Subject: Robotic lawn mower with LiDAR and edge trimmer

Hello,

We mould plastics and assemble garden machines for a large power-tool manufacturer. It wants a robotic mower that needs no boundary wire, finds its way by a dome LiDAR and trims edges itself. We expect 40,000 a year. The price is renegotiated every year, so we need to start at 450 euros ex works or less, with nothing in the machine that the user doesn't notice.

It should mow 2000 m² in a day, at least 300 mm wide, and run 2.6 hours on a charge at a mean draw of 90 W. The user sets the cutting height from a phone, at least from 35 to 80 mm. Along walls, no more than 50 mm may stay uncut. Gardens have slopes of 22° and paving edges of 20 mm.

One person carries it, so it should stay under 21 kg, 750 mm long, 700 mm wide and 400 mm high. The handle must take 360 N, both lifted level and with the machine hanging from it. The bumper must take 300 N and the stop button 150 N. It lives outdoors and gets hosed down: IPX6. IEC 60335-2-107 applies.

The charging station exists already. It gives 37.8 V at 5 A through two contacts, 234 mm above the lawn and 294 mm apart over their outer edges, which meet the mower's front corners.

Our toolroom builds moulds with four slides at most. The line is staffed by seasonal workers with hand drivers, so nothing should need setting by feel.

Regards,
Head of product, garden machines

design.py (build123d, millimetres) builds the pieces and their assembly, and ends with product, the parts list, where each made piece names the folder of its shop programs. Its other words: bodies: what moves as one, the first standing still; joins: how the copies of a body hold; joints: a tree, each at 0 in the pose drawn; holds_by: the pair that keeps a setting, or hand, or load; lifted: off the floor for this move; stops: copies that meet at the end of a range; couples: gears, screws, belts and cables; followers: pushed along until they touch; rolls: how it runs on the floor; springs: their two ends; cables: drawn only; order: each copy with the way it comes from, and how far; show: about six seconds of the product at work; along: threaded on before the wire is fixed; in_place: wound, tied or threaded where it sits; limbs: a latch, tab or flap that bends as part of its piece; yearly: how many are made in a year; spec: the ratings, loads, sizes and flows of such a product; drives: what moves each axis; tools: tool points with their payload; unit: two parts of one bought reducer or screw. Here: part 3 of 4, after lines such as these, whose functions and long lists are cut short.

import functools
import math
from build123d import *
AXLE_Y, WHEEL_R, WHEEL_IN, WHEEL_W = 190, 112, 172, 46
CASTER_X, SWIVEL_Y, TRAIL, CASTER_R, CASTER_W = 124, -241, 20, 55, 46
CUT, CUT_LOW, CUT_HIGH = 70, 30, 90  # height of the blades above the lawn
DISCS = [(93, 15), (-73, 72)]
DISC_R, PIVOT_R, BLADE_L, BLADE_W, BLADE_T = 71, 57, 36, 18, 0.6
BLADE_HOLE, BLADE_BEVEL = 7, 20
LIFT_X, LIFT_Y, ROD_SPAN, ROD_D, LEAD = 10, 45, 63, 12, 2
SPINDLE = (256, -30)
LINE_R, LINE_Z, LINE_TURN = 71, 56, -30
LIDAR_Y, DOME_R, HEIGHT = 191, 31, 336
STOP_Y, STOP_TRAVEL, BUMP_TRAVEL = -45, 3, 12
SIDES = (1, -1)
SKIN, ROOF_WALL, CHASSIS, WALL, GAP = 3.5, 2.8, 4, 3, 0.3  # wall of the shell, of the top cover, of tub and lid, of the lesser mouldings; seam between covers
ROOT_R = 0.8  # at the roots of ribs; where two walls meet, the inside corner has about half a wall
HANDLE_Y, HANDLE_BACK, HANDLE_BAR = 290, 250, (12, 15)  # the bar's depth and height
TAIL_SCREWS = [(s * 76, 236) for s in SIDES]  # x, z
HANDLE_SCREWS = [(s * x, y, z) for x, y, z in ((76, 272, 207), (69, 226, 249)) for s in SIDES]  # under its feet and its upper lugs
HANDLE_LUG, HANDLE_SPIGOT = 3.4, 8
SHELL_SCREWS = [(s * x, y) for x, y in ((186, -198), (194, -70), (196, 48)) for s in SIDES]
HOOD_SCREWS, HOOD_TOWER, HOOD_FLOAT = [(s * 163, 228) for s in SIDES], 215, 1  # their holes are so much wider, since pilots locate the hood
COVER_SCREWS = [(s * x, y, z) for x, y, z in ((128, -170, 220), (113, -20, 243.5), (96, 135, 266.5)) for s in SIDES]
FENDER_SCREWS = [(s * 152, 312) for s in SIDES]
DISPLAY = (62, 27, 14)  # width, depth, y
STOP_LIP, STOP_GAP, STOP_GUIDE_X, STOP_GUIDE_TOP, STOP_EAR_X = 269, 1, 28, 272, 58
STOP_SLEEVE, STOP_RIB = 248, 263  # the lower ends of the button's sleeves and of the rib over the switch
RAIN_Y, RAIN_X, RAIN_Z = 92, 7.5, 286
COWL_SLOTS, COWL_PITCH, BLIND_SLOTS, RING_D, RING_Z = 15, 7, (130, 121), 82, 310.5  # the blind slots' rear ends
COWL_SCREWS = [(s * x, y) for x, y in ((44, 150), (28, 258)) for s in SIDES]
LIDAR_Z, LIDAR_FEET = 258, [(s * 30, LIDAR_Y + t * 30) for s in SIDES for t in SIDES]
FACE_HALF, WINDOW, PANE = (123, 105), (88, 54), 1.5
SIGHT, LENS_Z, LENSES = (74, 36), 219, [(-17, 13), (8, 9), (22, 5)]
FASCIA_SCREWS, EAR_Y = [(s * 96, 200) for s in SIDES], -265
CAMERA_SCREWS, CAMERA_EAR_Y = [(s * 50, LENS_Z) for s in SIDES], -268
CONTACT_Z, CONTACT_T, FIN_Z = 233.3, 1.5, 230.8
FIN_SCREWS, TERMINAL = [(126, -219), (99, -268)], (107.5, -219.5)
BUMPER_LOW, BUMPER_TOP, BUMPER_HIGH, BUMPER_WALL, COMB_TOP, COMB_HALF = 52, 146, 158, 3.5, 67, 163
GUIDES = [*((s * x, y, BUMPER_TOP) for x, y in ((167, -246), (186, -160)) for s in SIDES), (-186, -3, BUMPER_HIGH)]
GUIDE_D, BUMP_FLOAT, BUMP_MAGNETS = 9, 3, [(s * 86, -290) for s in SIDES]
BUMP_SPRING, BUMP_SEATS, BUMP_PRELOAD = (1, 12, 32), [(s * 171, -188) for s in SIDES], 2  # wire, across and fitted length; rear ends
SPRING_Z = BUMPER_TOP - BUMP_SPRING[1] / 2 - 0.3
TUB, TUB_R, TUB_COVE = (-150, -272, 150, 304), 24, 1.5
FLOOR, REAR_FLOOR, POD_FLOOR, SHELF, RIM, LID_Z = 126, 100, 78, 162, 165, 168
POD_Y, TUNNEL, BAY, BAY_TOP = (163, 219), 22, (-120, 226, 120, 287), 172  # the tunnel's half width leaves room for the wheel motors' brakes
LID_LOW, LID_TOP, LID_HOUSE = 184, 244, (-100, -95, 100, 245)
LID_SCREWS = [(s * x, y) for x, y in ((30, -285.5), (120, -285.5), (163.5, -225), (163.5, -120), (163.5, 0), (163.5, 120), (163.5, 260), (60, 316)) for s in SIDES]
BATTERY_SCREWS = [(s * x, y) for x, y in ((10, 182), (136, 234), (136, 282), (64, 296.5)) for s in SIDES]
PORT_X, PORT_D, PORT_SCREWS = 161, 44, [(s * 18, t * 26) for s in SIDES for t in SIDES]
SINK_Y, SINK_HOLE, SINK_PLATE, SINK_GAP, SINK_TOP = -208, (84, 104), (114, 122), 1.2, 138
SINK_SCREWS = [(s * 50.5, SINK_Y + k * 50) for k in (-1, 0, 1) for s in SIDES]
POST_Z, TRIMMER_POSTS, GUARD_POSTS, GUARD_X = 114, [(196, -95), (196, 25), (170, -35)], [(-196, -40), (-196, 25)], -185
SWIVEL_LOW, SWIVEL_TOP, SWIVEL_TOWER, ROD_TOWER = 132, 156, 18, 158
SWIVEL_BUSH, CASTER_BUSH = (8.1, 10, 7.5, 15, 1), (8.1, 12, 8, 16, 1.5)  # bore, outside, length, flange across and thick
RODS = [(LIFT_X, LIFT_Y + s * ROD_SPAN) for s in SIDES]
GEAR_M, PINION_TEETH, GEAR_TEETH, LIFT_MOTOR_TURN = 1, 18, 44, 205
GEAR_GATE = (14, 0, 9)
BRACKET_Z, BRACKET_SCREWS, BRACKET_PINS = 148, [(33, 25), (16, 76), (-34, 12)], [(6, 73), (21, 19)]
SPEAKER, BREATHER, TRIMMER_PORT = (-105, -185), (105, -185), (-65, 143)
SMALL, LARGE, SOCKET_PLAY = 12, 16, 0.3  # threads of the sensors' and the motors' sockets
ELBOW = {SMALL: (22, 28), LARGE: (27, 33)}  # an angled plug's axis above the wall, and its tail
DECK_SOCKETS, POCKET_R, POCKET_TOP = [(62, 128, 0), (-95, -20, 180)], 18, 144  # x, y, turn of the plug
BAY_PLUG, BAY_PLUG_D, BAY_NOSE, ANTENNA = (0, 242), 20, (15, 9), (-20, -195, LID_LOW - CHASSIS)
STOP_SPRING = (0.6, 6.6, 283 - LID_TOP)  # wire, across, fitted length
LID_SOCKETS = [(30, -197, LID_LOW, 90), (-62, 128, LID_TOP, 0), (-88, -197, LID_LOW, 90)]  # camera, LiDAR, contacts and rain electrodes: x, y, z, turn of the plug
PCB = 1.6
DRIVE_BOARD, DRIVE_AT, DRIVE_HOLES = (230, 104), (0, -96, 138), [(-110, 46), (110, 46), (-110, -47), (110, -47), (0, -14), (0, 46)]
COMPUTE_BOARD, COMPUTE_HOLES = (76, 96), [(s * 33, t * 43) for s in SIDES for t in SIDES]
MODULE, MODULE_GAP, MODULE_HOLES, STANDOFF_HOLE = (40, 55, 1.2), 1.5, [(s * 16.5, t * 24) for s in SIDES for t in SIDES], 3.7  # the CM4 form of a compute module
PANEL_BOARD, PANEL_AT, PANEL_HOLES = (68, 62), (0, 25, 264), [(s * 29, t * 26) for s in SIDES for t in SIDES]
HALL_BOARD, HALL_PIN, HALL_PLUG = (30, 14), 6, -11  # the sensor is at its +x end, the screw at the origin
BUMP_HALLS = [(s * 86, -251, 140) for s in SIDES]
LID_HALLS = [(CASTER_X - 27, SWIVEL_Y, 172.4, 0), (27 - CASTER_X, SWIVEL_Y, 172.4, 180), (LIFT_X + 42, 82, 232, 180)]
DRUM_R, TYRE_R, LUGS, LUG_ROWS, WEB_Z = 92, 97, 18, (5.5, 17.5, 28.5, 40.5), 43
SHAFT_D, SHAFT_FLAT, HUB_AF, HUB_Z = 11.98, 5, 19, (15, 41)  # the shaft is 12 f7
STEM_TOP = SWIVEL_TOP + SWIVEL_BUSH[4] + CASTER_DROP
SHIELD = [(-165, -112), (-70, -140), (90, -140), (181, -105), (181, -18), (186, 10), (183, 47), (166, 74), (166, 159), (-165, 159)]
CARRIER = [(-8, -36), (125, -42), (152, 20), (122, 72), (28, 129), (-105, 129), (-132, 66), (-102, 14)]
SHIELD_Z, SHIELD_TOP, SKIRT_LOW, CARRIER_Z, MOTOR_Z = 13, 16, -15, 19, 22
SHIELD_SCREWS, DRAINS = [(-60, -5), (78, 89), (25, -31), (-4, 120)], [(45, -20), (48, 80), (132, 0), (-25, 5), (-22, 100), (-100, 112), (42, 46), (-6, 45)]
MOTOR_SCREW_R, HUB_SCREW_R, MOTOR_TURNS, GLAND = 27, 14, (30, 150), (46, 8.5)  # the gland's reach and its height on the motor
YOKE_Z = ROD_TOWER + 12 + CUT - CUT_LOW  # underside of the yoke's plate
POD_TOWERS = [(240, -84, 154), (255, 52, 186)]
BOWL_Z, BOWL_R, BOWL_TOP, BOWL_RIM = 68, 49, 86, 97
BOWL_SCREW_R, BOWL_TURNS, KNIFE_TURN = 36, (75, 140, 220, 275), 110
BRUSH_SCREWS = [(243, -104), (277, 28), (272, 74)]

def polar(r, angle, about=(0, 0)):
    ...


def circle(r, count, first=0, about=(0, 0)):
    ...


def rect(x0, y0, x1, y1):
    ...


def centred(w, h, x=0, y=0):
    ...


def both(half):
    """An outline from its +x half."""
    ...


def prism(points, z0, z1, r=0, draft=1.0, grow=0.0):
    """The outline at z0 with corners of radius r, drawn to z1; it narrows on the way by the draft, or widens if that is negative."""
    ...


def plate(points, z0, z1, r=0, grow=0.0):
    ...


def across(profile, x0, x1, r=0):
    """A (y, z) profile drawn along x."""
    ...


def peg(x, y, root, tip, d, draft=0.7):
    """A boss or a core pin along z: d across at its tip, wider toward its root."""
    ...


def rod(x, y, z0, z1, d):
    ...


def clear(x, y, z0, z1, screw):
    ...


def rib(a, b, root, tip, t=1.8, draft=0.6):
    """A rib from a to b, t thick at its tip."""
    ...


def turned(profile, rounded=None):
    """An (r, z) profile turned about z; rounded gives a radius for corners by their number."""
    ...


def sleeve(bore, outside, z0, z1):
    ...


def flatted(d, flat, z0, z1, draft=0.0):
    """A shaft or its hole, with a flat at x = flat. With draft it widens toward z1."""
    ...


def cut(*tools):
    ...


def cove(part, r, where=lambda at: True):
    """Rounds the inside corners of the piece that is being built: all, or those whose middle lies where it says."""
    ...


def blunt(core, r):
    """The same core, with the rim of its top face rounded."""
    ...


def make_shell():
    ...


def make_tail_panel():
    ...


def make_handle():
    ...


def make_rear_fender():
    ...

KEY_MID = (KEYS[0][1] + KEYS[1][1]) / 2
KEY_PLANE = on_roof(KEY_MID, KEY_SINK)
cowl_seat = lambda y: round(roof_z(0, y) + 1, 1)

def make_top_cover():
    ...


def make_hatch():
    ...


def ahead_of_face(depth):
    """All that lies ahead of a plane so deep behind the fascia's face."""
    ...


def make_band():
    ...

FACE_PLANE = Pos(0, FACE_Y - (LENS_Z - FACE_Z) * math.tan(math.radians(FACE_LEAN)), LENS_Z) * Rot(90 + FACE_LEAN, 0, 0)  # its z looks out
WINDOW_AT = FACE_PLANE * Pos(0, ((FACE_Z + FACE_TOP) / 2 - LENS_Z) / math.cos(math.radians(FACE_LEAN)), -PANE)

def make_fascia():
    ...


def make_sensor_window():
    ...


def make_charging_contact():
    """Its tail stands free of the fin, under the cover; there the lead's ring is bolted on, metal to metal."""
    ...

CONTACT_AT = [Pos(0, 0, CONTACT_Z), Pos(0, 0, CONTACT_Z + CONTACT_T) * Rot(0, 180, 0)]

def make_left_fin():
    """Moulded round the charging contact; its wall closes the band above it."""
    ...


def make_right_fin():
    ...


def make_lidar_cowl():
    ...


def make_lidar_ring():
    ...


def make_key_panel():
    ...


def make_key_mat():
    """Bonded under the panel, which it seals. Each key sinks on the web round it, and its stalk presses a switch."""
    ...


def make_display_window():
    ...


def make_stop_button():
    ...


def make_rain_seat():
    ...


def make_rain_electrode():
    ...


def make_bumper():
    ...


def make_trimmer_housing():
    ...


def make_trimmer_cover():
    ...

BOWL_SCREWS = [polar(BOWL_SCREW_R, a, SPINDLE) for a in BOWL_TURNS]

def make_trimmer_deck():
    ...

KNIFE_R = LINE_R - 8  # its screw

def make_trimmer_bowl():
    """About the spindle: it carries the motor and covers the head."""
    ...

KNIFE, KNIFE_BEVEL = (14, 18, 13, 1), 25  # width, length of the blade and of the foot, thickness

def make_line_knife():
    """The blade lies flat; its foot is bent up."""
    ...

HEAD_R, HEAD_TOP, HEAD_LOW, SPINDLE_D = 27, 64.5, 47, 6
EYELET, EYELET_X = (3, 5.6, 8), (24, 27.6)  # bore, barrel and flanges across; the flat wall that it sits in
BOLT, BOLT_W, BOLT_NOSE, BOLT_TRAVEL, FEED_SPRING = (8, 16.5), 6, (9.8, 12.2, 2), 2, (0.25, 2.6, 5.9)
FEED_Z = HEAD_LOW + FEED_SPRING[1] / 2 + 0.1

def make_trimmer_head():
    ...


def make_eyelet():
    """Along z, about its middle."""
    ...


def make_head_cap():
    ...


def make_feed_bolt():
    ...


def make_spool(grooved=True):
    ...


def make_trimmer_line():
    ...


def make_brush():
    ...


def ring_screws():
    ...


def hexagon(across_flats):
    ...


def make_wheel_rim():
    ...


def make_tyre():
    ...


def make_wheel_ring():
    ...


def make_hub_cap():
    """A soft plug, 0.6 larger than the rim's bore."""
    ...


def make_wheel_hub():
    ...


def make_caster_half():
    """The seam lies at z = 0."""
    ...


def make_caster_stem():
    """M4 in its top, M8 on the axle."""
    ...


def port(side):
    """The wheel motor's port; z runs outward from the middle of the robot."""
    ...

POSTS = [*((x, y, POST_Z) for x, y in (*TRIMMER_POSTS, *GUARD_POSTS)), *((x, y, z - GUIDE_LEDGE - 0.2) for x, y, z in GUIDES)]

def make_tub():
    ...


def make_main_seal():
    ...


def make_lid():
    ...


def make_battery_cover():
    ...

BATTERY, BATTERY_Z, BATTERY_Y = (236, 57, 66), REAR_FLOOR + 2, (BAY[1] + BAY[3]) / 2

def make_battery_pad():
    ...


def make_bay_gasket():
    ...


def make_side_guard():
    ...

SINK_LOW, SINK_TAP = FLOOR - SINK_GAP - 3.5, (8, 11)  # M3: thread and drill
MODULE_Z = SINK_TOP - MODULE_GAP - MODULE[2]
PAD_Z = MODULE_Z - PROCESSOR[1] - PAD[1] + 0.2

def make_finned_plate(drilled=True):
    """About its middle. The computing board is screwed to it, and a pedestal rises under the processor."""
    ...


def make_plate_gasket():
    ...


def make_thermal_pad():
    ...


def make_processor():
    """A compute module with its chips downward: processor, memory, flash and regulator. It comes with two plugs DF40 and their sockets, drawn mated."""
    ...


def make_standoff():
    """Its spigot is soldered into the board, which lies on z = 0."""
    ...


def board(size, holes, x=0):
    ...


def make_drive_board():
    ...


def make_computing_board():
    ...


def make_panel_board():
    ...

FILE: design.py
def make_hall_board():
    with BuildPart() as part:
        add(board(HALL_BOARD, [(0, 0)]))
        with Locations((-HALL_PIN, 0, PCB)):
            Hole(1.1)
    return part.part


# ================================================================ wheel drive, along z from the port's face
FLANGE_T, FLANGE_L, SPIGOT_L, MOTOR_HOLES = 4, 24, 2, circle(18, 4, 45)
SEAT_Z, SEAT_TOP, SEAT_D, SEAL, O_RING_R = 3, 15, 23.99, (SHAFT_D, 22, 7), 24  # the seat is 24 M7
SEAT_ROOM = 0.4  # between the gearmotor's spigot and the bearings


def make_drive_flange(stock=0.0):
    """Its spigot centres it in the tub. Two bearings 6901 are pressed into one bore, 24 M7, which also centres the gearmotor's spigot;
    the other takes a shaft seal 12 x 22 x 7, and the groove an O-ring 46 x 2."""
    with BuildPart() as part:
        add(prism(centred(54, 62), 0, FLANGE_T, 7, 2))
        add([peg(0, 0, FLANGE_T, FLANGE_L, 28.4, 1.5), turned([(0, 0), (PORT_D / 2 - 0.2, 0), (PORT_D / 2 - 0.25, 0.6 - SPIGOT_L), (PORT_D / 2 - 0.8, -SPIGOT_L), (0, -SPIGOT_L)])])
        add([rib(polar(13.5, a), polar(24, a), FLANGE_T, FLANGE_T + 6, 2, 3) for a in (90, 270)])
        seal_z = FLANGE_L - SEAL[2]
        if stock:
            cut(peg(0, 0, -SPIGOT_L, SEAT_TOP - stock, SEAT_D - 2 * stock - 1, 1.5), peg(0, 0, FLANGE_L, seal_z + stock, SEAL[1] - 2 * stock - 0.6, 2.5))
        else:
            cut(turned([(0, SEAT_TOP), (SEAT_D / 2, SEAT_TOP), (SEAT_D / 2, 0.5 - SPIGOT_L), (SEAT_D / 2 + 0.5, -SPIGOT_L), (0, -SPIGOT_L)]),
                turned([(0, seal_z), (SEAL[1] / 2, seal_z), (SEAL[1] / 2, FLANGE_L - 0.5), (SEAL[1] / 2 + 0.5, FLANGE_L), (0, FLANGE_L)]))
        cut(peg(0, 0, SEAT_TOP - 1, seal_z + 1, 19, 3))
        cut(turned([(O_RING_R - 1.4, 0), (O_RING_R + 1.4, 0), (O_RING_R + 1.2, 1.55), (O_RING_R - 1.2, 1.55)]))
        cut(*[peg(u, v, FLANGE_T, 0, 4, 3) for u, v in PORT_SCREWS], *[peg(x, y, FLANGE_T, -SPIGOT_L, 3.3, 3) for x, y in MOTOR_HOLES])
    return part.part


SHAFT_END, FLAT_FROM = WHEEL_IN + HUB_Z[1] - 0.5 - PORT_X, WHEEL_IN + HUB_Z[0] - PORT_X
BRAKE = (30, 24)  # behind the wheel motor: across and long


def make_wheel_motor():
    with BuildPart() as part:
        r, nose = SEAT_D / 2 - 0.02, SEAT_Z + SPIGOT_L - SEAT_ROOM
        add(turned([(21, 0), (21, -46), (20.5, -46), (20.5, -48), (21, -48), (21, -98), (18, -98), (18, -106), (BRAKE[0] / 2, -106), (BRAKE[0] / 2, -106 - BRAKE[1]), (0, -106 - BRAKE[1]), (0, -18), (6.05, -18), (6.05, nose - 1), (9.5, nose - 1), (9.5, nose),
                    (r - 0.4, nose), (r, nose - 0.4), (r, 0)]))
        cut(*[rod(x, y, -7, 0, 3) for x, y in MOTOR_HOLES])
    return part.part


def make_wheel_shaft():
    """It slides into the bearings and is bonded there with retaining compound, so that no press loads the gearbox. The flat's edges are broken,
    and the seal goes on last, over a sleeve."""
    with BuildPart() as part:
        add([rod(0, 0, -19.9, FLAT_FROM, SHAFT_D), flatted(SHAFT_D, SHAFT_FLAT, FLAT_FROM, SHAFT_END)])
        chamfer(part.faces().sort_by(Axis.Z)[-1].edges(), 0.8)
        cut(rod(0, 0, SHAFT_END - 14, SHAFT_END, 5))
    return part.part


# ================================================================ cutting deck; z = 0 is the plane of the blades
def make_blade():
    """Its pivot is the origin; both long edges are ground."""
    with BuildPart() as part:
        with BuildSketch():
            with Locations(((BLADE_L - BLADE_W) / 2, 0)):
                RectangleRounded(BLADE_L, BLADE_W, 0.5)
            Circle(BLADE_HOLE / 2, mode=Mode.SUBTRACT)
        extrude(amount=BLADE_T)
        run = 1 / math.tan(math.radians(BLADE_BEVEL))
        cut(*[across([(s * BLADE_W / 2, 0.05), (s * BLADE_W / 2, 1.05), (s * (BLADE_W / 2 - run), 1.05)], -BLADE_L, BLADE_L) for s in SIDES])
    return part.part


DISC_Z, DISH_Z, HUB_FLANGE = 1.2, 5, (8, 13)
BLADE_SCREW = (10, 2.4, 6.6, 1.25, 6)  # head across and high, shoulder across and long, M4 thread


def make_blade_screw():
    with BuildPart() as part:
        head, high, shoulder, long, thread = BLADE_SCREW
        add(turned([(0, -high), (head / 2, -high), (head / 2, 0), (shoulder / 2, 0), (shoulder / 2, long), (1.55, long), (1.55, long + 1), (2, long + 1),
                    (2, long + thread - 0.4), (1.6, long + thread), (0, long + thread)], {1: 1.2}))
        cut(Rot(0, 0, 30) * plate(hexagon(3), -high, 2 - high))
    return part.part


INSERTS = [Rot(0, 0, a) * Pos(PIVOT_R, 0, DISC_Z) for a in (0, 120, 240)]


def make_insert(thread=4):
    """Blind, with a hexagon against turning and a groove against pulling out. The blade screw's shoulder seats on its face."""
    with BuildPart() as part:
        add([plate(hexagon(7), 0, 2.5), rod(0, 0, 2.5, 4.5, 5.6), plate(hexagon(7), 4.5, 7)])
        if thread:
            cut(rod(0, 0, 0, 6.4, thread))
    return part.part


def make_disc():
    with BuildPart() as part:
        add(turned([(6.05, DISH_Z), (44, DISH_Z), (49, DISC_Z), (DISC_R, DISC_Z), (DISC_R, DISC_Z + WALL), (50, DISC_Z + WALL), (45, DISH_Z + WALL), (6.05, DISH_Z + WALL)], {3: 1}))
        add([peg(x, y, DISC_Z + WALL, DISC_Z + 8.2, 12.5) for x, y in circle(PIVOT_R, 3)])
        add([rib(polar(23, a), polar(DISC_R - 4, a), DISC_Z + 1.5, DISH_Z + 4.2, 2).cut(turned([(0, 0), (50.6, 0), (44, DISH_Z + 0.1), (0, DISH_Z + 0.1)])) for a in range(0, 360, 60)])
        cut(*[at * make_insert(0) for at in INSERTS], *[rod(x, y, DISH_Z, DISH_Z + WALL, 4.5) for x, y in circle(HUB_SCREW_R, 3)])
    return part.part


BLADE_SHAFT_D, SHAFT_FOOT = 8, DISH_Z - MOTOR_Z  # the shaft ends flush with the hub, which stands on a washer and an end screw
DISC_HUB, SET_SCREW_TURN = (40, 12, 16, 21, 17), 60  # flange, pilot and boss across; top; height of the set screw


def make_disc_hub(stock=0.0):
    """With stock it is the casting. Three M4 holes take the disc, a fourth the set screw."""
    with BuildPart() as part:
        flange, pilot_d, boss_d, top, screw = DISC_HUB
        low, high = HUB_FLANGE
        add([peg(0, 0, HUB_FLANGE[0] - stock, high, flange - 0.4, 2), peg(0, 0, high, top, boss_d - 0.4, 1.5)])
        if stock:
            add(peg(0, 0, low, DISH_Z - stock, pilot_d + 2 * stock, 3))
            cut(peg(0, 0, top, DISH_Z - stock, 6, 2.5))
        else:
            add(turned([(0, DISH_Z), (pilot_d / 2 - 0.5, DISH_Z), (pilot_d / 2, DISH_Z + 0.5), (pilot_d / 2, low), (0, low)]))
            cut(rod(0, 0, DISH_Z, top, BLADE_SHAFT_D), *[rod(x, y, low, high, 4) for x, y in circle(HUB_SCREW_R, 3)])
            cut(Rot(0, 0, SET_SCREW_TURN) * (Plane.YZ * rod(0, screw, 0, boss_d, 4)))
    return part.part


def make_blade_motor():
    with BuildPart() as part:
        add(turned([(4.05, 0), (34, 0), (34, 33), (0, 33), (0, 28), (4.05, 28)], {2: 2}))
        add(Plane.YZ * rod(0, GLAND[1], 30, GLAND[0], 10))
        cut(*[rod(x, y, 0, 6, 4) for x, y in circle(MOTOR_SCREW_R, 3)])
    return part.part


def make_blade_shaft():
    with BuildPart() as part:
        add([rod(0, 0, -1, 27.9, BLADE_SHAFT_D), flatted(BLADE_SHAFT_D - 0.02, 3.5, SHAFT_FOOT, -1)])
        cut(rod(0, 0, SHAFT_FOOT, SHAFT_FOOT + 9, 4))
    return part.part


MOTOR_AT = [Pos(x, y, MOTOR_Z) * Rot(0, 0, turn) for (x, y), turn in zip(DISCS, MOTOR_TURNS)]
MOTOR_SCREWS = [p for at, turn in zip(DISCS, MOTOR_TURNS) for p in circle(MOTOR_SCREW_R, 3, turn, at)]
ROD_SOCKET = FLOOR - CUT_HIGH  # its top meets the tub at the highest setting


def make_carrier():
    """Water leaves by the drains, the motors' leads by two notches."""
    with BuildPart() as part:
        rim = MOTOR_Z + 9
        add(prism(CARRIER, CARRIER_Z, rim, 14, 1.5, 3.2))
        cut(prism(CARRIER, rim, MOTOR_Z, 14, 3, 0.8))
        add([peg(x, y, MOTOR_Z, ROD_SOCKET, 18, 1.5) for x, y in RODS] + [rib((x - 15, y), (x + 15, y), MOTOR_Z, ROD_SOCKET, 2.2, 2) for x, y in RODS])
        add([peg(x, y, CARRIER_Z, tip, 7.5, 2) for x, y in SHIELD_SCREWS for tip in (SHIELD_TOP, MOTOR_Z + 5)])
        add([rib(a, b, MOTOR_Z, rim - 0.5, 2, 2) for a, b in (RODS, ((-24, 62), (48, 34)), ((-28, 25), (50, 60)))])
        cut(*[peg(x, y, ROD_SOCKET, MOTOR_Z, ROD_D + 0.05, 2.5) for x, y in RODS], *[peg(x, y, MOTOR_Z, CARRIER_Z, 5.5, 3) for x, y in RODS],
            *[peg(x, y, MOTOR_Z, CARRIER_Z, d, 3) for places, d in ((DISCS, DISC_HUB[2] + 3), (MOTOR_SCREWS, 4.3), (DRAINS, 8)) for x, y in places],
            *[peg(x, y, SHIELD_TOP, MOTOR_Z + 5, 2.6, 1.5) for x, y in SHIELD_SCREWS], *[at * prism(rect(36, -8, 80, 8), 3, 12, draft=-5) for at in MOTOR_AT])
    return part.part


def make_deck_shield():
    """At both sides its skirt reaches below the blades at every cutting height; in front and behind it lets the grass through."""
    with BuildPart() as part:
        hem = SHIELD_Z - 8
        add(prism(SHIELD, SHIELD_TOP, SKIRT_LOW, 16, -1, -0.4))
        cut(blunt(prism(SHIELD, SHIELD_Z, SKIRT_LOW, 16, -1, -3.4), WALL / 2))
        cut(across([(-150, hem), (-100, hem), (-70, SKIRT_LOW), (-150, SKIRT_LOW)], -200, 200), Plane.XZ * plate(both([(140, SKIRT_LOW), (120, hem)]), -170, -150))
        add([rib((-150, y), (150, y), SHIELD_TOP, SHIELD_TOP + 6, 2) for y in (-105, -65, 145)] + [rib((x, -105), (x, -65), SHIELD_TOP, SHIELD_TOP + 5.5, 2) for x in (-100, 0, 100)])
        cove(part, ROOT_R, lambda at: abs(at.Z - SHIELD_TOP) < 0.1)
        cut(*[rod(x, y, SHIELD_Z, SHIELD_TOP, DISC_HUB[0] + 3) for x, y in DISCS], *[rod(x, y, SHIELD_Z, SHIELD_TOP, 12) for x, y in RODS],
            *[clear(x, y, SHIELD_Z, SHIELD_TOP, 3.5) for x, y in SHIELD_SCREWS])
    return part.part


# ================================================================ lift
ROD_L, ROD_TAP, ROD_PLAY = YOKE_Z - CUT - MOTOR_Z, 12, 0.05
GEAR_SPAN = GEAR_M * (PINION_TEETH + GEAR_TEETH) / 2
LIFT_MOTOR = polar(GEAR_SPAN, LIFT_MOTOR_TURN, (LIFT_X, LIFT_Y))
GEAR_Z, SCREW_FOOT, SCREW_TOP, NUT_HOLES = 137, FLOOR + CHASSIS, LID_TOP - CHASSIS - 0.5, circle(8, 2, 90)  # floor and lid shut the screw in
YOKE_MAGNET, JOURNAL_D = (18.5, 82 - LIFT_Y), 5
SHOULDER, NUT_FLOAT = (4, 6), 0.7  # of the screws on which the nut floats: across and long; its play each way


def make_lift_rod():
    """M5 in both ends."""
    with BuildPart() as part:
        Cylinder((ROD_D - ROD_PLAY) / 2, ROD_L, align=(Align.CENTER, Align.CENTER, Align.MIN))
        chamfer(part.edges().filter_by(GeomType.CIRCLE), 0.5)
        cut(*[rod(0, 0, end, end + way * deep, d) for end, way in ((0, 1), (ROD_L, -1)) for d, deep in ((5, ROD_TAP), (4.2, ROD_TAP + 3))])
    return part.part


def make_yoke():
    """z = 0 is the underside of its plate."""
    with BuildPart() as part:
        outline = centred(28, 2 * ROD_SPAN + 24)
        ear = centred(24, 13, YOKE_MAGNET[0] - 5.5, YOKE_MAGNET[1])
        add([prism(outline, WALL, -8, 11, -1), prism(ear, WALL, -8, 4, -1)])
        cut(prism(outline, 0, -8, 11, -1, -2.4), prism(ear, 0, -8, 4, -1, -2.4))
        add([rib((-12.5, y), (12.5, y), 0, -7, 2) for y in (-46, -18, 18, 46)])
        cove(part, ROOT_R)
        add([peg(0, s * ROD_SPAN, 0, -10, 17) for s in SIDES] + [prism(centred(15, 27), WALL, SHOULDER[1] - 0.15, 5)])
        cut(*[peg(0, s * ROD_SPAN, -10, 0, ROD_D + 0.02, 0.5) for s in SIDES], *[rod(0, s * ROD_SPAN, 0, WALL, 5.5) for s in SIDES],
            peg(0, 0, 0, SHOULDER[1], 10.2 + 2 * NUT_FLOAT), *[peg(x, y, 0, SHOULDER[1], SHOULDER[0] + 2 * NUT_FLOAT) for x, y in NUT_HOLES], rod(*YOKE_MAGNET, 0, WALL, 6.1))
    return part.part


def teeth(count, backlash=0.15):
    """The outline of an involute spur gear, 20 degrees, with a tooth on +x."""
    pitch = GEAR_M * count / 2
    base, root, tip = pitch * math.cos(math.radians(20)), pitch - 1.25 * GEAR_M, pitch + GEAR_M
    involute = lambda r: math.tan(a := math.acos(min(base / r, 1))) - a
    half = lambda r: math.degrees((math.pi * GEAR_M / 2 - backlash / 2) / (2 * pitch) + involute(pitch) - involute(r))
    radii = (root, (root + tip) / 2, tip)
    edges = []
    for k in range(count):
        up, down = ([polar(r, k * 360 / count + s * half(r)) for r in radii] for s in (-1, 1))
        edges += [Edge.make_three_point_arc(*up), Edge.make_line(up[-1], down[-1]), Edge.make_three_point_arc(*down[::-1]),
                  Edge.make_line(down[0], polar(root, (k + 1) * 360 / count - half(root)))]
    return Face(Wire(edges))


def make_lift_gear():
    with BuildPart() as part:
        extrude(teeth(GEAR_TEETH), amount=7, dir=(0, 0, 1))
        cut(*[peg(0, 0, a, b, GEAR_TEETH * GEAR_M - 8, 3) for a, b in ((0, 2.2), (7, 4.8))])
        add([peg(0, 0, 3.5, tip, d) for tip, d in ((-1.5, 10.5), (8.5, 10.5), (-2, 8), (9, 8))])
        add(peg(*GEAR_GATE[:2], 3.5, GEAR_GATE[2], 2.6, 3))  # a pip takes the gate, clear of bearing and teeth
        cut(flatted(JOURNAL_D + 0.02, 2.01, -2, 9, 0.55))
    return part.part


def make_lift_pinion():
    with BuildPart() as part:
        extrude(teeth(PINION_TEETH), amount=8, dir=(0, 0, 1))
        cut(flatted(3.92, 1.46, 0, 8), *[peg(x, y, 0, 6, 2.2, 1) for x, y in circle(4.9, 6, 30)])
    return part.part


def make_lift_bracket():
    with BuildPart() as part:
        top = BRACKET_Z + WALL
        add(plate([(41, 12), (22, 82), (5, 82), (-34, 44), (-40, 6)], BRACKET_Z, top, 4))
        add([peg(LIFT_X, LIFT_Y, top, top + 2.5, 21), peg(LIFT_X, LIFT_Y, BRACKET_Z, BRACKET_Z - 2, 21)])
        cut(rod(LIFT_X, LIFT_Y, BRACKET_Z - 2, top, 15.94), rod(LIFT_X, LIFT_Y, top, top + 2.5, 13), rod(*LIFT_MOTOR, BRACKET_Z, top, 7.1),
            *[rod(x, y, BRACKET_Z, top, 3.4) for x, y in circle(8.5, 2, LIFT_MOTOR_TURN + 90, LIFT_MOTOR)], *[clear(x, y, BRACKET_Z, top, 3.5) for x, y in BRACKET_SCREWS],
            *[rod(x, y, BRACKET_Z, top, 4.15) for x, y in BRACKET_PINS])
    return part.part


def make_lift_motor():
    with BuildPart() as part:
        add(turned([(2.05, -2.5), (3.5, -2.5), (3.5, 0), (12.5, 0), (12.5, 23), (12.2, 23), (12.2, 54), (10, 54), (10, 62), (0, 62), (0, 8), (2.05, 8)]))
        cut(*[rod(x, y, 0, 5, 3) for x, y in circle(8.5, 2, 90)])
    return part.part


def make_lift_shaft():
    with BuildPart() as part:
        add([rod(0, 0, -6.5, 7.9, 4), flatted(4, 1.5, -14.5, -6.5)])
    return part.part


def make_lead_screw():
    """Tr8 x 2. Two bearings 625 are pressed on its turned journal, and the lower one slides into its seat in the tub."""
    with BuildPart() as part:
        add([flatted(JOURNAL_D, 2, SCREW_FOOT, GEAR_Z + 9), rod(0, 0, GEAR_Z + 9, BRACKET_Z + WALL, JOURNAL_D), rod(0, 0, BRACKET_Z + WALL, SCREW_TOP, 8)])
        chamfer(part.faces().sort_by(Axis.Z)[0].edges(), 0.4)
    return part.part


def make_lead_nut():
    with BuildPart() as part:
        add([sleeve(8.1, 22, -5, 0), sleeve(8.1, 10.2, -13.5, 1.5)])
        cut(*[rod(x, y, -5, 0, 3) for x, y in NUT_HOLES])
    return part.part


# ================================================================ other bought parts
def make_tapping_screw(d, length):
    with BuildPart() as part:
        add(turned([(0, -length), (0.1 * d, -length), (d / 2, 0.8 * d - length), (d / 2, 0), (0.95 * d, 0), (0.95 * d, 0.48 * d), (0.63 * d, 0.83 * d), (0, 0.83 * d)]))
        cut(*[plate(centred(w * d, h * d), 0.35 * d, d) for w, h in ((1, 0.24), (0.24, 1))])
    return part.part


def make_machine_screw(d, length, head, high, key):
    with BuildPart() as part:
        add(turned([(0, -length), (0.38 * d, -length), (d / 2, 0.12 * d - length), (d / 2, 0), (head / 2, 0), (head / 2, high), (0, high)], {5: 0.7 * high if high < 0.7 * d else 0.2 * high}))
        cut(plate(hexagon(key), 0.4 * high, high))
    return part.part


def make_set_screw():
    with BuildPart() as part:
        add(turned([(0, -5), (1.3, -5), (2, -4.3), (2, 0), (0, 0)]))
        cut(plate(hexagon(2), -2, 0))
    return part.part


def make_shoulder_screw():
    """M3; its shoulder stands on z = 0."""
    with BuildPart() as part:
        d, long = SHOULDER
        add(turned([(0, -7), (1.2, -7), (1.5, -6.7), (1.5, -1.5), (1.1, -1.5), (1.1, 0), (d / 2, 0), (d / 2, long), (3.5, long), (3.5, long + 3), (0, long + 3)], {9: 0.3}))
        cut(plate(hexagon(2), long + 1.5, long + 3))
    return part.part


def make_ring_terminal():
    with BuildPart() as part:
        add([rod(0, 0, 0, 0.75, 5.7), plate(rect(0, -1.4, 6, 1.4), 0, 0.75), Plane.YZ * rod(0, 2.2, 5, 15, 4.3)])
        cut(rod(0, 0, 0, 0.75, 3.2))
    return part.part


def make_nut(d, across_flats, high, collar=0.0):
    with BuildPart() as part:
        add([plate(hexagon(across_flats), 0, high), *([rod(0, 0, high, high + collar, across_flats - 1)] if collar else [])])
        cut(rod(0, 0, 0, high + collar, d))
    return part.part


def make_ring(bore, outside, high):
    with BuildPart() as part:
        add(sleeve(bore, outside, 0, high))
    return part.part


def make_bush(bore, outside, length, flange, thick):
    """The flange lies on z = 0, the bush reaches down."""
    with BuildPart() as part:
        add(turned([(bore / 2 + 0.02, thick - length), (outside / 2, thick - length), (outside / 2, 0), (flange / 2, 0), (flange / 2, thick), (bore / 2 + 0.02, thick)]))
    return part.part


def make_lip_seal(bore, outside, high):
    with BuildPart() as part:
        add(turned([(bore / 2, high - 2), (bore / 2 + 1.5, high - 1.2), (outside / 2 - 1.5, high - 1.2), (outside / 2 - 1.5, 0), (outside / 2, 0), (outside / 2, high), (bore / 2 + 1, high), (bore / 2, high - 1)]))
    return part.part


def make_o_ring():
    with BuildPart() as part:
        Torus(O_RING_R, 1)
    return part.part


def make_stem_cap():
    """It is stretched over a caster's tower and keeps out what creeps up the stem."""
    with BuildPart() as part:
        bore, top = SWIVEL_TOWER / 2 - 0.25, STEM_TOP + 5.5 - SWIVEL_TOP
        add(turned([(bore, -8), (bore + 1.5, -8), (bore + 1.5, top + 1.5), (0, top + 1.5), (0, top), (bore, top)], {2: 2}))
    return part.part


def make_battery_plug():
    """It goes down through the bay's roof, whose top is z = 0, and a flat clocks it. Its nose floats by 1 each way and finds the battery's socket."""
    with BuildPart() as part:
        neck = BATTERY_Z + BATTERY[2] + 0.5 - BAY_TOP - CHASSIS
        add([flatted(BAY_PLUG_D, BAY_PLUG_D / 2 - 1, neck, 0), rod(0, 0, 0, WALL, 26), plate(rect(-7, -13, 7, -3), WALL, 12, 2), plate(centred(*BAY_NOSE), neck - 6, neck, 2)])
        chamfer(part.faces().sort_by(Axis.Z)[0].edges(), 1.5)
    return part.part


SOCKET_BACK, SOCKET_NOSE = CHASSIS + 11, 12


def make_socket(d):
    """It is fitted from inside with its leads and their board plug; z = 0 is the outside of the wall, on whose inside its flange seals."""
    with BuildPart() as part:
        add([rod(0, 0, -CHASSIS, SOCKET_NOSE, d), rod(0, 0, -CHASSIS - 3, -CHASSIS, d + 6), rod(0, 0, -SOCKET_BACK, -CHASSIS - 3, d - 2)])
        chamfer(part.faces().sort_by(Axis.Z)[-1].edges(), 0.5)
    return part.part


def coupling(d, top):
    return turned([(d / 2, 3.5), (d / 2 + 1.8, 3.5), (d / 2 + 1.8, 15), (d / 2 - 0.5, 15), (d / 2 - 0.5, top), (0, top), (0, SOCKET_NOSE), (d / 2, SOCKET_NOSE)], {4: 3})


def make_angled_plug(d):
    """Its tail points along x."""
    with BuildPart() as part:
        high, tail = ELBOW[d]
        add([coupling(d, high + d / 2 - 0.5), Plane.YZ * peg(0, high, 0, tail, d - 4, 2)])
    return part.part


PLUG_L = 38


def make_trimmer_plug():
    with BuildPart() as part:
        add(coupling(LARGE, PLUG_L))
    return part.part


def make_spring(wire, outside, long):
    return make_ring(outside - 2 * wire, outside, long)


def make_magnet():
    with BuildPart() as part:
        Cylinder(3, 6, align=(Align.CENTER, Align.CENTER, Align.MIN))
    return part.part


def make_breather():
    with BuildPart() as part:
        add(turned([(0, -5), (8.5, -5), (8.5, 0), (6, 0), (6, CHASSIS + 0.1), (6.5, CHASSIS + 0.1), (5.6, 8), (4, 8), (4, -2), (0, -2)]))
    return part.part


def make_speaker():
    with BuildPart() as part:
        add(turned([(0, 3), (17, 1), (17, 0), (20, 0), (20, 4), (12, 9), (12, 14), (0, 14)]))
    return part.part


def make_antenna():
    with BuildPart() as part:
        Box(14, 50, 0.5, align=(Align.CENTER, Align.CENTER, Align.MAX))
    return part.part


def make_battery():
    with BuildPart() as part:
        add(plate(centred(*BATTERY[:2]), 0, BATTERY[2], 5))
        cut(plate(centred(*BAY_NOSE, 0, BAY_PLUG[1] - BATTERY_Y), BATTERY[2] - 6, BATTERY[2], 2, 0.3))  # keyed socket
        add(plate(centred(100, 16, 0, -8), -1.4, 0).cut(plate(centred(80, 18, 0, -8), -0.6, 0)))  # a strap to pull it out by
    return part.part


def make_stop_switch():
    """For a hole of 12; it rests on its collar, and a nut draws it down."""
    with BuildPart() as part:
        add(turned([(0, -20), (5, -20), (5, -10), (6, -10), (6, 0), (8.5, 0), (8.5, 2), (6, 2), (6, 11), (3.55, 11), (3.55, 2), (0, 2)]))
    return part.part


def make_stop_plunger():
    with BuildPart() as part:
        add(rod(0, 0, 2 + STOP_TRAVEL + 0.5, STOP_RIB - LID_TOP, 7))
    return part.part


LIDAR_SPHERE = HEIGHT - DOME_R - LIDAR_Z


def make_lidar_base():
    with BuildPart() as part:
        add([plate(centred(70, 70), 0, WALL, 5), rod(0, 0, WALL, LIDAR_SPHERE, 2 * DOME_R + 1)])
        cut(*[rod(x, y - LIDAR_Y, 0, WALL, 4) for x, y in LIDAR_FEET], rod(0, 0, LIDAR_SPHERE - 14, LIDAR_SPHERE, 8.1))
    return part.part


def make_lidar_dome():
    with BuildPart() as part:
        Sphere(DOME_R, arc_size1=0, align=None)
        Sphere(DOME_R - 1.5, mode=Mode.SUBTRACT)
    return part.part


def make_lidar_mirror():
    with BuildPart() as part:
        add([rod(0, 0, -13.9, 1, 8), rod(0, 0, 1, 20, 30)])
        cut(across([(-16, 3), (6, 21), (-16, 21)], -20, 20))
    return part.part


def make_camera():
    with BuildPart() as part:
        add(Plane.XZ * plate(centred(SIGHT[0] - 1, SIGHT[1] - 1, 0, LENS_Z), 252, 295, 4))
        add(Plane.XZ * plate(centred(110, 10, 0, LENS_Z), -CAMERA_EAR_Y - 2.5, -CAMERA_EAR_Y, 3))
        cut(ahead_of_face(PANE + 0.4), *[Plane.XZ * clear(x, z, -CAMERA_EAR_Y - 3, -CAMERA_EAR_Y, 2.9) for x, z in CAMERA_SCREWS])
        cut(FACE_PLANE * plate(centred(27, 18, LENSES[0][0]), -PANE - 1.4, 0, 7), *[FACE_PLANE * rod(x, 0, -PANE - 4.5, 0, d) for x, d in LENSES])
    return part.part


def make_lens(d):
    with BuildPart() as part:
        add(turned([(0, 0), (d / 2, 0), (d / 2, 3.6), (0, 3.6)], {2: 2.4}))
    return part.part


def make_trimmer_motor():
    with BuildPart() as part:
        add(turned([(3.05, 0), (21, 0), (21, 62), (0, 62), (0, 30), (3.05, 30)], {2: 2}))
        cut(*[rod(x, y, 0, 6, 3) for x, y in circle(12.5, 4, 45)])
    return part.part


def make_trimmer_shaft():
    with BuildPart() as part:
        end = HEAD_LOW + 2.5
        add([rod(0, 0, HEAD_TOP, BOWL_Z + WALL + 29.9, SPINDLE_D), flatted(SPINDLE_D, 2.5, end, HEAD_TOP)])
        cut(rod(0, 0, end, end + 9, 3))
    return part.part


# ================================================================ assembly
def down(x, y, z):
    """The place of a screw that is driven downward."""
    return Pos(x, y, z)


def up(x, y, z):
    return Pos(x, y, z) * Rot(180, 0, 0)


def along_y(x, y, z, way):
    """The place of a screw whose shank points to way along y."""
    return Pos(x, y, z) * Rot(way * 90, 0, 0)


DRIVES = [Location(port(s)) * Pos(0, 0, PORT_X) for s in SIDES]
WHEELS = [Location(port(s)) * Pos(0, 0, WHEEL_IN) * Rot(0, 0, 90) for s in SIDES]
SWIVELS = [Pos(s * CASTER_X, SWIVEL_Y) for s in SIDES]
CASTER_HUBS = [at * Pos(0, TRAIL, CASTER_R) for at in SWIVELS]
DECK = Pos(0, 0, CUT)
DISC_AT = [Pos(x, y, CUT) * Rot(0, 0, -90) for x, y in DISCS]
BLADE_AT = [at * Rot(0, 0, a) * Pos(PIVOT_R, 0) for at in DISC_AT for a in (0, 120, 240)]
LIFT = Pos(LIFT_X, LIFT_Y)
GEARING = LIFT * Rot(0, 0, LIFT_MOTOR_TURN)
PINION = GEARING * Pos(GEAR_SPAN, 0) * Rot(0, 0, 180 / PINION_TEETH)
TRIMMER = Pos(*SPINDLE)
HEAD = TRIMMER * Rot(0, 0, LINE_TURN)
HALLS = [*(Pos(*at) * Rot(0, 0, -90) for at in BUMP_HALLS), *(Pos(x, y, z) * Rot(0, 0, turn) * Rot(180, 0, 0) for x, y, z, turn in LID_HALLS)]
TRIMMER_SOCKET = Pos(TUB[2] - (RIM - TRIMMER_PORT[1]) * math.tan(math.radians(1)), *TRIMMER_PORT) * Rot(0, 90 + 1, 0)  # square to the drafted wall
TRIMMER_WAY = Plane(TRIMMER_SOCKET).z_dir
DECK_PLUGS = [up(x, y, POCKET_TOP) * Rot(0, 0, turn) for x, y, turn in DECK_SOCKETS]
LID_PLUGS = [Pos(x, y, z) * Rot(0, 0, turn) for x, y, z, turn in LID_SOCKETS]
BOLTED = [Pos(s * TERMINAL[0], TERMINAL[1], CONTACT_Z) * Rot(0, 0, 90 + s * 90) * Rot(180, 0, 0) for s in SIDES]  # under the contacts' tails; x points inboard

RAIN_RINGS = [Pos(s * RAIN_X, RAIN_Y, RAIN_Z - 2.4) * Rot(0, 0, 90) * Rot(180, 0, 0) for s in SIDES]

if __name__ == "__main__":
    small, middle, large = make_tapping_screw(2.9, 9.5), make_tapping_screw(3.5, 13), make_tapping_screw(4.2, 16)
    small_long, middle_long = make_tapping_screw(2.9, 13), make_tapping_screw(3.5, 16)
    m3x6, m3x8, m3x12 = (make_machine_screw(3, length, 5.7, 1.65, 2) for length in (6, 8, 12))
    m4x8, m5x12 = make_machine_screw(4, 8, 7.6, 2.2, 2.5), make_machine_screw(5, 12, 9.5, 2.75, 3)
    cap_m3x12, m5x16 = make_machine_screw(3, 12, 5.5, 3, 2.5), make_machine_screw(5, 16, 8.5, 5, 4)
    lock_nut, washer, large_washer = make_nut(8, 13, 6.8, 2.4), make_ring(8.4, 16, 1.6), make_ring(5.3, 15, 1.2)
    bush, magnet, panel_nut, m3_nut = make_bush(*CASTER_BUSH), make_magnet(), make_nut(SMALL, 15, 3), make_nut(3, 5.5, 2.4)
    small_socket, large_socket, small_plug, terminal = make_socket(SMALL), make_socket(LARGE), make_angled_plug(SMALL), make_ring_terminal()
    flange, wheel_motor, wheel_shaft, hub = make_drive_flange(), make_wheel_motor(), make_wheel_shaft(), make_wheel_hub()
    rim, tyre, ring, hub_cap = make_wheel_rim(), make_tyre(), make_wheel_ring(), make_hub_cap()
    stem, half, hall_board, contact = make_caster_stem(), make_caster_half(), make_hall_board(), make_charging_contact()
    blade_motor, blade_shaft, disc_hub, disc = make_blade_motor(), make_blade_shaft(), make_disc_hub(), make_disc()
    blade, blade_screw, lift_rod = make_blade(), make_blade_screw(), make_lift_rod()
    assembly = Compound(children=[
        Location() * make_tub(),  # Tub-1
        Location() * make_main_seal(),  # Main seal-1
        Location() * make_lid(),  # Lid-1
        *[down(x, y, LID_Z + WALL) * middle for x, y in LID_SCREWS],  # Lid screw
        Pos(*BAY_PLUG, BAY_TOP + CHASSIS) * make_battery_plug(),  # Battery plug-1
        up(*BAY_PLUG, BAY_TOP) * make_nut(BAY_PLUG_D, 23, 3),  # Battery nut-1
        TRIMMER_SOCKET * large_socket,  # Trimmer socket-1
        TRIMMER_SOCKET * make_trimmer_plug(),  # Trimmer plug-1
        *[at * large_socket for at in DECK_PLUGS],  # Deck socket
        *[at * make_angled_plug(LARGE) for at in DECK_PLUGS],  # Deck plug
        *[at * make_nut(LARGE, 19, 3) for at in (*DECK_PLUGS, TRIMMER_SOCKET)],  # Socket nut
        *[at * small_socket for at in LID_PLUGS[:2]],  # Sensor socket
        *[at * small_plug for at in LID_PLUGS[:2]],  # Sensor plug
        LID_PLUGS[2] * small_socket,  # Hood socket-1
        LID_PLUGS[2] * small_plug,  # Hood plug-1
        *[at * panel_nut for at in LID_PLUGS],  # Lid socket nut
        Pos(*BREATHER, FLOOR) * make_breather(),  # Breather-1
        Pos(*SPEAKER, FLOOR + CHASSIS) * make_speaker(),  # Speaker-1
        Pos(*ANTENNA) * make_antenna(),  # Antenna-1
        Pos(0, SINK_Y) * make_finned_plate(),  # Finned plate-1
        Pos(0, SINK_Y, FLOOR - SINK_GAP) * make_plate_gasket(),  # Plate gasket-1
        *[up(x, y, SINK_LOW) * middle for x, y in SINK_SCREWS],  # Plate screw
        Pos(0, SINK_Y, PAD_Z) * make_thermal_pad(),  # Thermal pad-1
        Pos(0, SINK_Y, MODULE_Z) * make_processor(),  # Processor-1
        *[Pos(x, SINK_Y + y, SINK_TOP) * make_standoff() for x, y in MODULE_HOLES],  # Standoff
        *[up(x, SINK_Y + y, MODULE_Z) * make_machine_screw(2.5, 4, 4.7, 1.4, 1.5) for x, y in MODULE_HOLES],  # Module screw
        Pos(0, SINK_Y, SINK_TOP) * make_computing_board(),  # Computing board-1
        *[down(x, SINK_Y + y, SINK_TOP + PCB) * m3x8 for x, y in COMPUTE_HOLES],  # Computer screw
        Pos(*DRIVE_AT) * make_drive_board(),  # Drive board-1
        Pos(*PANEL_AT) * make_panel_board(),  # Panel board-1
        *[at * hall_board for at in HALLS],  # Hall board
        *[Pos(*at) * down(x, y, PCB) * small for at, holes in ((DRIVE_AT, DRIVE_HOLES), (PANEL_AT, PANEL_HOLES)) for x, y in holes],  # Board screw
        *[at * down(0, 0, PCB) * small for at in HALLS],  # Hall screw
        Pos(0, BATTERY_Y, BATTERY_Z) * make_battery(),  # Battery-1
        *[Pos(s * 70, BATTERY_Y, BATTERY_Z + BATTERY[2]) * make_battery_pad() for s in SIDES],  # Battery pad
        Pos(0, BATTERY_Y, REAR_FLOOR) * make_bay_gasket(),  # Bay gasket-1
        Location() * make_battery_cover(),  # Battery cover-1
        *[up(x, y, REAR_FLOOR - CHASSIS) * middle for x, y in BATTERY_SCREWS],  # Battery screw
        Location() * make_side_guard(),  # Side guard-1
        *[up(x, y, POST_Z - WALL) * large for x, y in (*TRIMMER_POSTS, *GUARD_POSTS)],  # Post screw
        *[at * flange for at in DRIVES],  # Drive flange
        *[at * Pos(0, 0, -SPIGOT_L) * wheel_motor for at in DRIVES],  # Wheel motor
        *[at * wheel_shaft for at in DRIVES],  # Wheel shaft
        *[at * Pos(0, 0, 0.775) * make_o_ring() for at in DRIVES],  # Flange O-ring
        *[at * Pos(0, 0, SEAT_Z + z) * make_ring(16.2, 24, 6) for at in DRIVES for z in (0, 6)],  # Wheel bearing outer
        *[at * Pos(0, 0, SEAT_Z + z) * make_ring(12, 15.8, 6) for at in DRIVES for z in (0, 6)],  # Wheel bearing inner
        *[at * Pos(0, 0, FLANGE_L - SEAL[2]) * make_lip_seal(*SEAL) for at in DRIVES],  # Shaft seal
        *[at * Pos(x, y, FLANGE_T) * make_ring(3.1, 6, 1) for at in DRIVES for x, y in MOTOR_HOLES],  # Sealing washer
        *[at * down(x, y, FLANGE_T + 1) * cap_m3x12 for at in DRIVES for x, y in MOTOR_HOLES],  # Gearmotor screw
        *[at * down(x, y, FLANGE_T) * middle for at in DRIVES for x, y in PORT_SCREWS],  # Flange screw
        *[at * Rot(0, 0, -90) * hub for at in WHEELS],  # Wheel hub
        *[at * rim for at in WHEELS],  # Wheel rim
        *[at * tyre for at in WHEELS],  # Tyre
        *[at * ring for at in WHEELS],  # Wheel ring
        *[at * up(x, y, WEB_Z - 9.5) * small for at in WHEELS for x, y in ring_screws()],  # Ring screw
        *[at * Pos(0, 0, HUB_Z[1] + WALL) * large_washer for at in WHEELS],  # Wheel washer
        *[at * down(0, 0, HUB_Z[1] + WALL + 1.2) * m5x16 for at in WHEELS],  # Wheel screw
        *[at * hub_cap for at in WHEELS],  # Hub cap
        *[at * place * make_bush(*SWIVEL_BUSH) for at in SWIVELS for place in (up(0, 0, SWIVEL_LOW), Pos(0, 0, SWIVEL_TOP))],  # Swivel bush
        *[at * stem for at in SWIVELS],  # Caster stem
        *[at * up(0, 0, SWIVEL_LOW - SWIVEL_BUSH[4]) * washer for at in SWIVELS],  # Stem collar
        *[at * Rot(0, -90, 0) * Pos(0, 0, 11.7) * washer for at in CASTER_HUBS],  # Axle collar
        *[at * Pos(0, 0, STEM_TOP) * make_ring(4.3, 16, 1) for at in SWIVELS],  # Stem washer
        *[at * down(0, 0, STEM_TOP + 1) * m4x8 for at in SWIVELS],  # Stem screw
        *[at * Pos(0, 0, STEM_TOP + 1) * make_ring(8.2, 15, 3) for at in SWIVELS],  # Stem magnet
        *[at * Pos(0, 0, SWIVEL_TOP) * make_stem_cap() for at in SWIVELS],  # Stem cap
        *[at * Rot(0, 90, 0) * turn * half for at in CASTER_HUBS for turn in (Rot(0, 0, 0), Rot(180, 0, 0) * Rot(0, 0, 90))],  # Caster half
        *[at * Rot(0, s * 90, 0) * Pos(0, 0, 10) * bush for at in CASTER_HUBS for s in SIDES],  # Caster bush
        *[at * Rot(0, 90, 0) * Pos(0, 0, 11.7) * lock_nut for at in CASTER_HUBS],  # Axle nut
        DECK * make_carrier(),  # Carrier-1
        DECK * make_deck_shield(),  # Deck shield-1
        *[DECK * up(x, y, SHIELD_Z) * middle for x, y in SHIELD_SCREWS],  # Shield screw
        *[DECK * at * blade_motor for at in MOTOR_AT],  # Blade motor
        *[at * Pos(0, 0, MOTOR_Z) * Rot(0, 0, SET_SCREW_TURN) * blade_shaft for at in DISC_AT],  # Blade shaft
        *[DECK * up(x, y, CARRIER_Z) * m4x8 for x, y in MOTOR_SCREWS],  # Blade motor screw
        *[at * disc_hub for at in DISC_AT],  # Disc hub
        *[at * Rot(0, 0, SET_SCREW_TURN) * Pos(8.5, 0, DISC_HUB[4]) * Rot(0, 90, 0) * make_set_screw() for at in DISC_AT],  # Set screw
        *[at * up(0, 0, DISH_Z) * make_ring(4.3, 12, 1) for at in DISC_AT],  # Hub washer
        *[at * up(0, 0, DISH_Z - 1) * m4x8 for at in DISC_AT],  # Hub screw
        *[at * disc for at in DISC_AT],  # Disc
        *[at * up(x, y, DISH_Z) * m4x8 for at in DISC_AT for x, y in circle(HUB_SCREW_R, 3)],  # Disc screw
        *[at * place * make_insert() for at in DISC_AT for place in INSERTS],  # Insert
        *[at * blade for at in BLADE_AT],  # Blade
        *[at * Pos(0, 0, DISC_Z - BLADE_SCREW[3]) * blade_screw for at in BLADE_AT],  # Blade screw
        *[Pos(x, y, CUT + MOTOR_Z) * lift_rod for x, y in RODS],  # Lift rod
        *[place * m5x12 for x, y in RODS for place in (up(x, y, CUT + CARRIER_Z), down(x, y, YOKE_Z + WALL))],  # Rod screw
        *[Pos(x, y, ROD_TOWER) * make_bush(12, 16, 10, 20, 2) for x, y in RODS],  # Rod bush
        *[Pos(x, y, FLOOR + 5) * make_ring(12.04, 16, 8) for x, y in RODS],  # Lower rod bush
        *[up(x, y, FLOOR + 5) * make_lip_seal(12, 20, 5) for x, y in RODS],  # Rod wiper
        LIFT * Pos(0, 0, YOKE_Z) * make_yoke(),  # Yoke-1
        LIFT * Pos(0, 0, YOKE_Z) * make_lead_nut(),  # Lead nut-1
        *[LIFT * down(x, y, YOKE_Z) * make_shoulder_screw() for x, y in NUT_HOLES],  # Nut screw
        GEARING * make_lead_screw(),  # Lead screw-1
        GEARING * Pos(0, 0, GEAR_Z) * make_lift_gear(),  # Lift gear-1
        LIFT * Pos(0, 0, SCREW_FOOT) * make_ring(8.9, 16, 5),  # Foot bearing outer-1
        LIFT * Pos(0, 0, SCREW_FOOT) * make_ring(JOURNAL_D, 8.5, 5),  # Foot bearing inner-1
        LIFT * Pos(0, 0, BRACKET_Z - 2) * make_ring(8.9, 16, 5),  # Neck bearing outer-1
        LIFT * Pos(0, 0, BRACKET_Z - 2) * make_ring(JOURNAL_D, 8.5, 5),  # Neck bearing inner-1
        Location() * make_lift_bracket(),  # Lift bracket-1
        *[down(x, y, BRACKET_Z + WALL) * middle for x, y in BRACKET_SCREWS],  # Bracket screw
        GEARING * Pos(GEAR_SPAN, 0, BRACKET_Z + WALL) * make_lift_motor(),  # Lift motor-1
        PINION * Pos(0, 0, BRACKET_Z + WALL) * make_lift_shaft(),  # Lift shaft-1
        PINION * Pos(0, 0, GEAR_Z - 0.5) * make_lift_pinion(),  # Lift pinion-1
        *[up(x, y, BRACKET_Z) * m3x6 for x, y in circle(8.5, 2, LIFT_MOTOR_TURN + 90, LIFT_MOTOR)],  # Lift motor screw
        LIFT * Pos(*YOKE_MAGNET, YOKE_Z) * magnet,  # Magnet
        *[Pos(x, y, BUMPER_TOP - WALL) * magnet for x, y in BUMP_MAGNETS],  # Magnet
        Location() * make_bumper(),  # Bumper-1
        *[along_y(x, y, SPRING_Z, 1) * make_spring(*BUMP_SPRING) for x, y in BUMP_SEATS],  # Bumper spring
        *[up(*at) * make_ring(5.3, 20, 1.2) for at in POSTS[-len(GUIDES):]],  # Guide washer
        *[up(x, y, z - 1.2) * large for x, y, z in POSTS[-len(GUIDES):]],  # Guide screw
        Location() * make_rear_fender(),  # Rear fender-1
        *[up(x, y, SHELF) * middle for x, y in FENDER_SCREWS],  # Fender screw
        Location() * make_tail_panel(),  # Tail panel-1
        Location() * make_handle(),  # Handle-1
        *[along_y(x, HANDLE_Y - WALL, z, 1) * middle for x, z in TAIL_SCREWS],  # Tail screw
        *[Pos(x, y, z + HANDLE_LUG) * large_washer for x, y, z in HANDLE_SCREWS],  # Handle washer
        *[down(x, y, z + HANDLE_LUG + 1.2) * large for x, y, z in HANDLE_SCREWS],  # Handle screw
        Location() * make_shell(),  # Shell-1
        *[up(x, y, SHELF) * large for x, y in SHELL_SCREWS],  # Shell screw
        *[up(x, y, HOOD_TOWER - WALL) * middle_long for x, y in HOOD_SCREWS],  # Hood screw
        Location() * make_band(),  # Band-1
        Location() * make_top_cover(),  # Top cover-1
        *[up(x, y, z - WALL) * middle_long for x, y, z in COVER_SCREWS],  # Cover screw
        Location() * make_hatch(),  # Hatch-1
        Location() * make_left_fin(),  # Left fin-1
        Location() * make_right_fin(),  # Right fin-1
        *[at * contact for at in CONTACT_AT],  # Charging contact
        *[up(s * x, y, FIN_Z) * small_long for s in SIDES for x, y in FIN_SCREWS],  # Fin screw
        *[at * terminal for at in (*BOLTED, *RAIN_RINGS)],  # Ring terminal
        *[at * up(0, 0, -CONTACT_T) * m3x8 for at in BOLTED],  # Terminal screw
        *[at * Pos(0, 0, 0.75) * make_ring(3.1, 6.2, 0.8) for at in BOLTED],  # Spring washer
        *[at * Pos(0, 0, 1.55) * m3_nut for at in BOLTED],  # Terminal nut
        Location() * make_fascia(),  # Fascia-1
        *[along_y(x, EAR_Y + 2.6, z, -1) * small for x, z in FASCIA_SCREWS],  # Fascia screw
        WINDOW_AT * make_sensor_window(),  # Sensor window-1
        Location() * make_camera(),  # Camera-1
        FACE_PLANE * Pos(LENSES[0][0], 0, -PANE - 4.5) * make_lens(LENSES[0][1]),  # Depth lens-1
        FACE_PLANE * Pos(LENSES[1][0], 0, -PANE - 4.5) * make_lens(LENSES[1][1]),  # Camera lens-1
        *[along_y(x, CAMERA_EAR_Y + 2.5, z, -1) * small for x, z in CAMERA_SCREWS],  # Camera screw
        Location() * make_lidar_cowl(),  # LiDAR cowl-1
        Pos(0, LIDAR_Y, RING_Z) * make_lidar_ring(),  # LiDAR ring-1
        *[up(x, y, cowl_seat(y) - 5) * small_long for x, y in COWL_SCREWS],  # Cowl screw
        Pos(0, LIDAR_Y, LIDAR_Z) * make_lidar_base(),  # LiDAR base-1
        Pos(0, LIDAR_Y, HEIGHT - DOME_R) * make_lidar_dome(),  # LiDAR dome-1
        Pos(0, LIDAR_Y, HEIGHT - DOME_R) * make_lidar_mirror(),  # LiDAR mirror-1
        *[down(x, y, LIDAR_Z + WALL) * middle for x, y in LIDAR_FEET],  # LiDAR screw
        Pos(0, RAIN_Y, RAIN_Z) * make_rain_seat(),  # Rain seat-1
        *[Pos(s * RAIN_X, RAIN_Y, RAIN_Z + 2.5) * make_rain_electrode() for s in SIDES],  # Rain electrode
        *[at * Pos(0, 0, 0.75) * m3_nut for at in RAIN_RINGS],  # Electrode nut
        KEY_PLANE * make_key_panel(),  # Key panel-1
        KEY_PLANE * make_key_mat(),  # Key mat-1
        KEY_PLANE * Pos(0, DISPLAY[2] - KEY_MID, -1) * make_display_window(),  # Display window-1
        Location() * make_stop_button(),  # Stop button-1
        *[Pos(s * STOP_GUIDE_X, STOP_Y, LID_TOP) * make_spring(*STOP_SPRING) for s in SIDES],  # Stop spring
        *[Pos(s * STOP_EAR_X, STOP_Y, STOP_LIP) * make_ring(4.3, 12, 1) for s in SIDES],  # Stop washer
        *[down(s * STOP_EAR_X, STOP_Y, STOP_LIP + 1) * middle for s in SIDES],  # Stop screw
        Pos(0, STOP_Y, LID_TOP) * make_stop_switch(),  # Stop switch-1
        Pos(0, STOP_Y, LID_TOP) * make_stop_plunger(),  # Stop plunger-1
        up(0, STOP_Y, LID_TOP - CHASSIS) * panel_nut,  # Switch nut-1
        Location() * make_trimmer_deck(),  # Trimmer deck-1
        Location() * make_trimmer_housing(),  # Trimmer housing-1
        Location() * make_trimmer_cover(),  # Trimmer cover-1
        *[up(x, y, z - WALL) * middle for x, y, z in POD_TOWERS],  # Housing screw
        Location() * make_brush(),  # Brush-1
        *[up(x, y, POST_Z - 2 * WALL) * middle for x, y in BRUSH_SCREWS],  # Brush screw
        TRIMMER * make_trimmer_bowl(),  # Trimmer bowl-1
        *[up(x, y, POST_Z - 2 * WALL) * middle for x, y in BOWL_SCREWS],  # Bowl screw
        TRIMMER * Pos(0, 0, BOWL_Z + WALL) * make_trimmer_motor(),  # Trimmer motor-1
        HEAD * make_trimmer_shaft(),  # Trimmer shaft-1
        *[TRIMMER * up(x, y, BOWL_Z) * m3x8 for x, y in circle(12.5, 4, 45)],  # Trimmer motor screw
        HEAD * make_trimmer_head(),  # Trimmer head-1
        HEAD * make_spool(),  # Spool-1
        HEAD * make_trimmer_line(),  # Trimmer line-1
        HEAD * Pos(sum(EYELET_X) / 2, 0, LINE_Z) * Rot(0, 90, 0) * make_eyelet(),  # Eyelet-1
        HEAD * make_feed_bolt(),  # Feed bolt-1
        HEAD * Pos(-BOLT[1], 0, FEED_Z) * Rot(0, -90, 0) * make_spring(*FEED_SPRING),  # Feed spring-1
        HEAD * make_head_cap(),  # Head cap-1
        HEAD * up(0, 0, HEAD_LOW - 2.4) * m3x12,  # Head screw-1
        TRIMMER * Rot(0, 0, KNIFE_TURN) * Pos(LINE_R + 2, 0, BOWL_Z) * Location(Plane((0, 0, 0), x_dir=(0, 0, -1), z_dir=(-1, 0, 0))) * make_line_knife(),  # Line knife-1
        TRIMMER * up(*polar(KNIFE_R, KNIFE_TURN), BOWL_Z - KNIFE[3]) * small,  # Knife screw-1
    ])
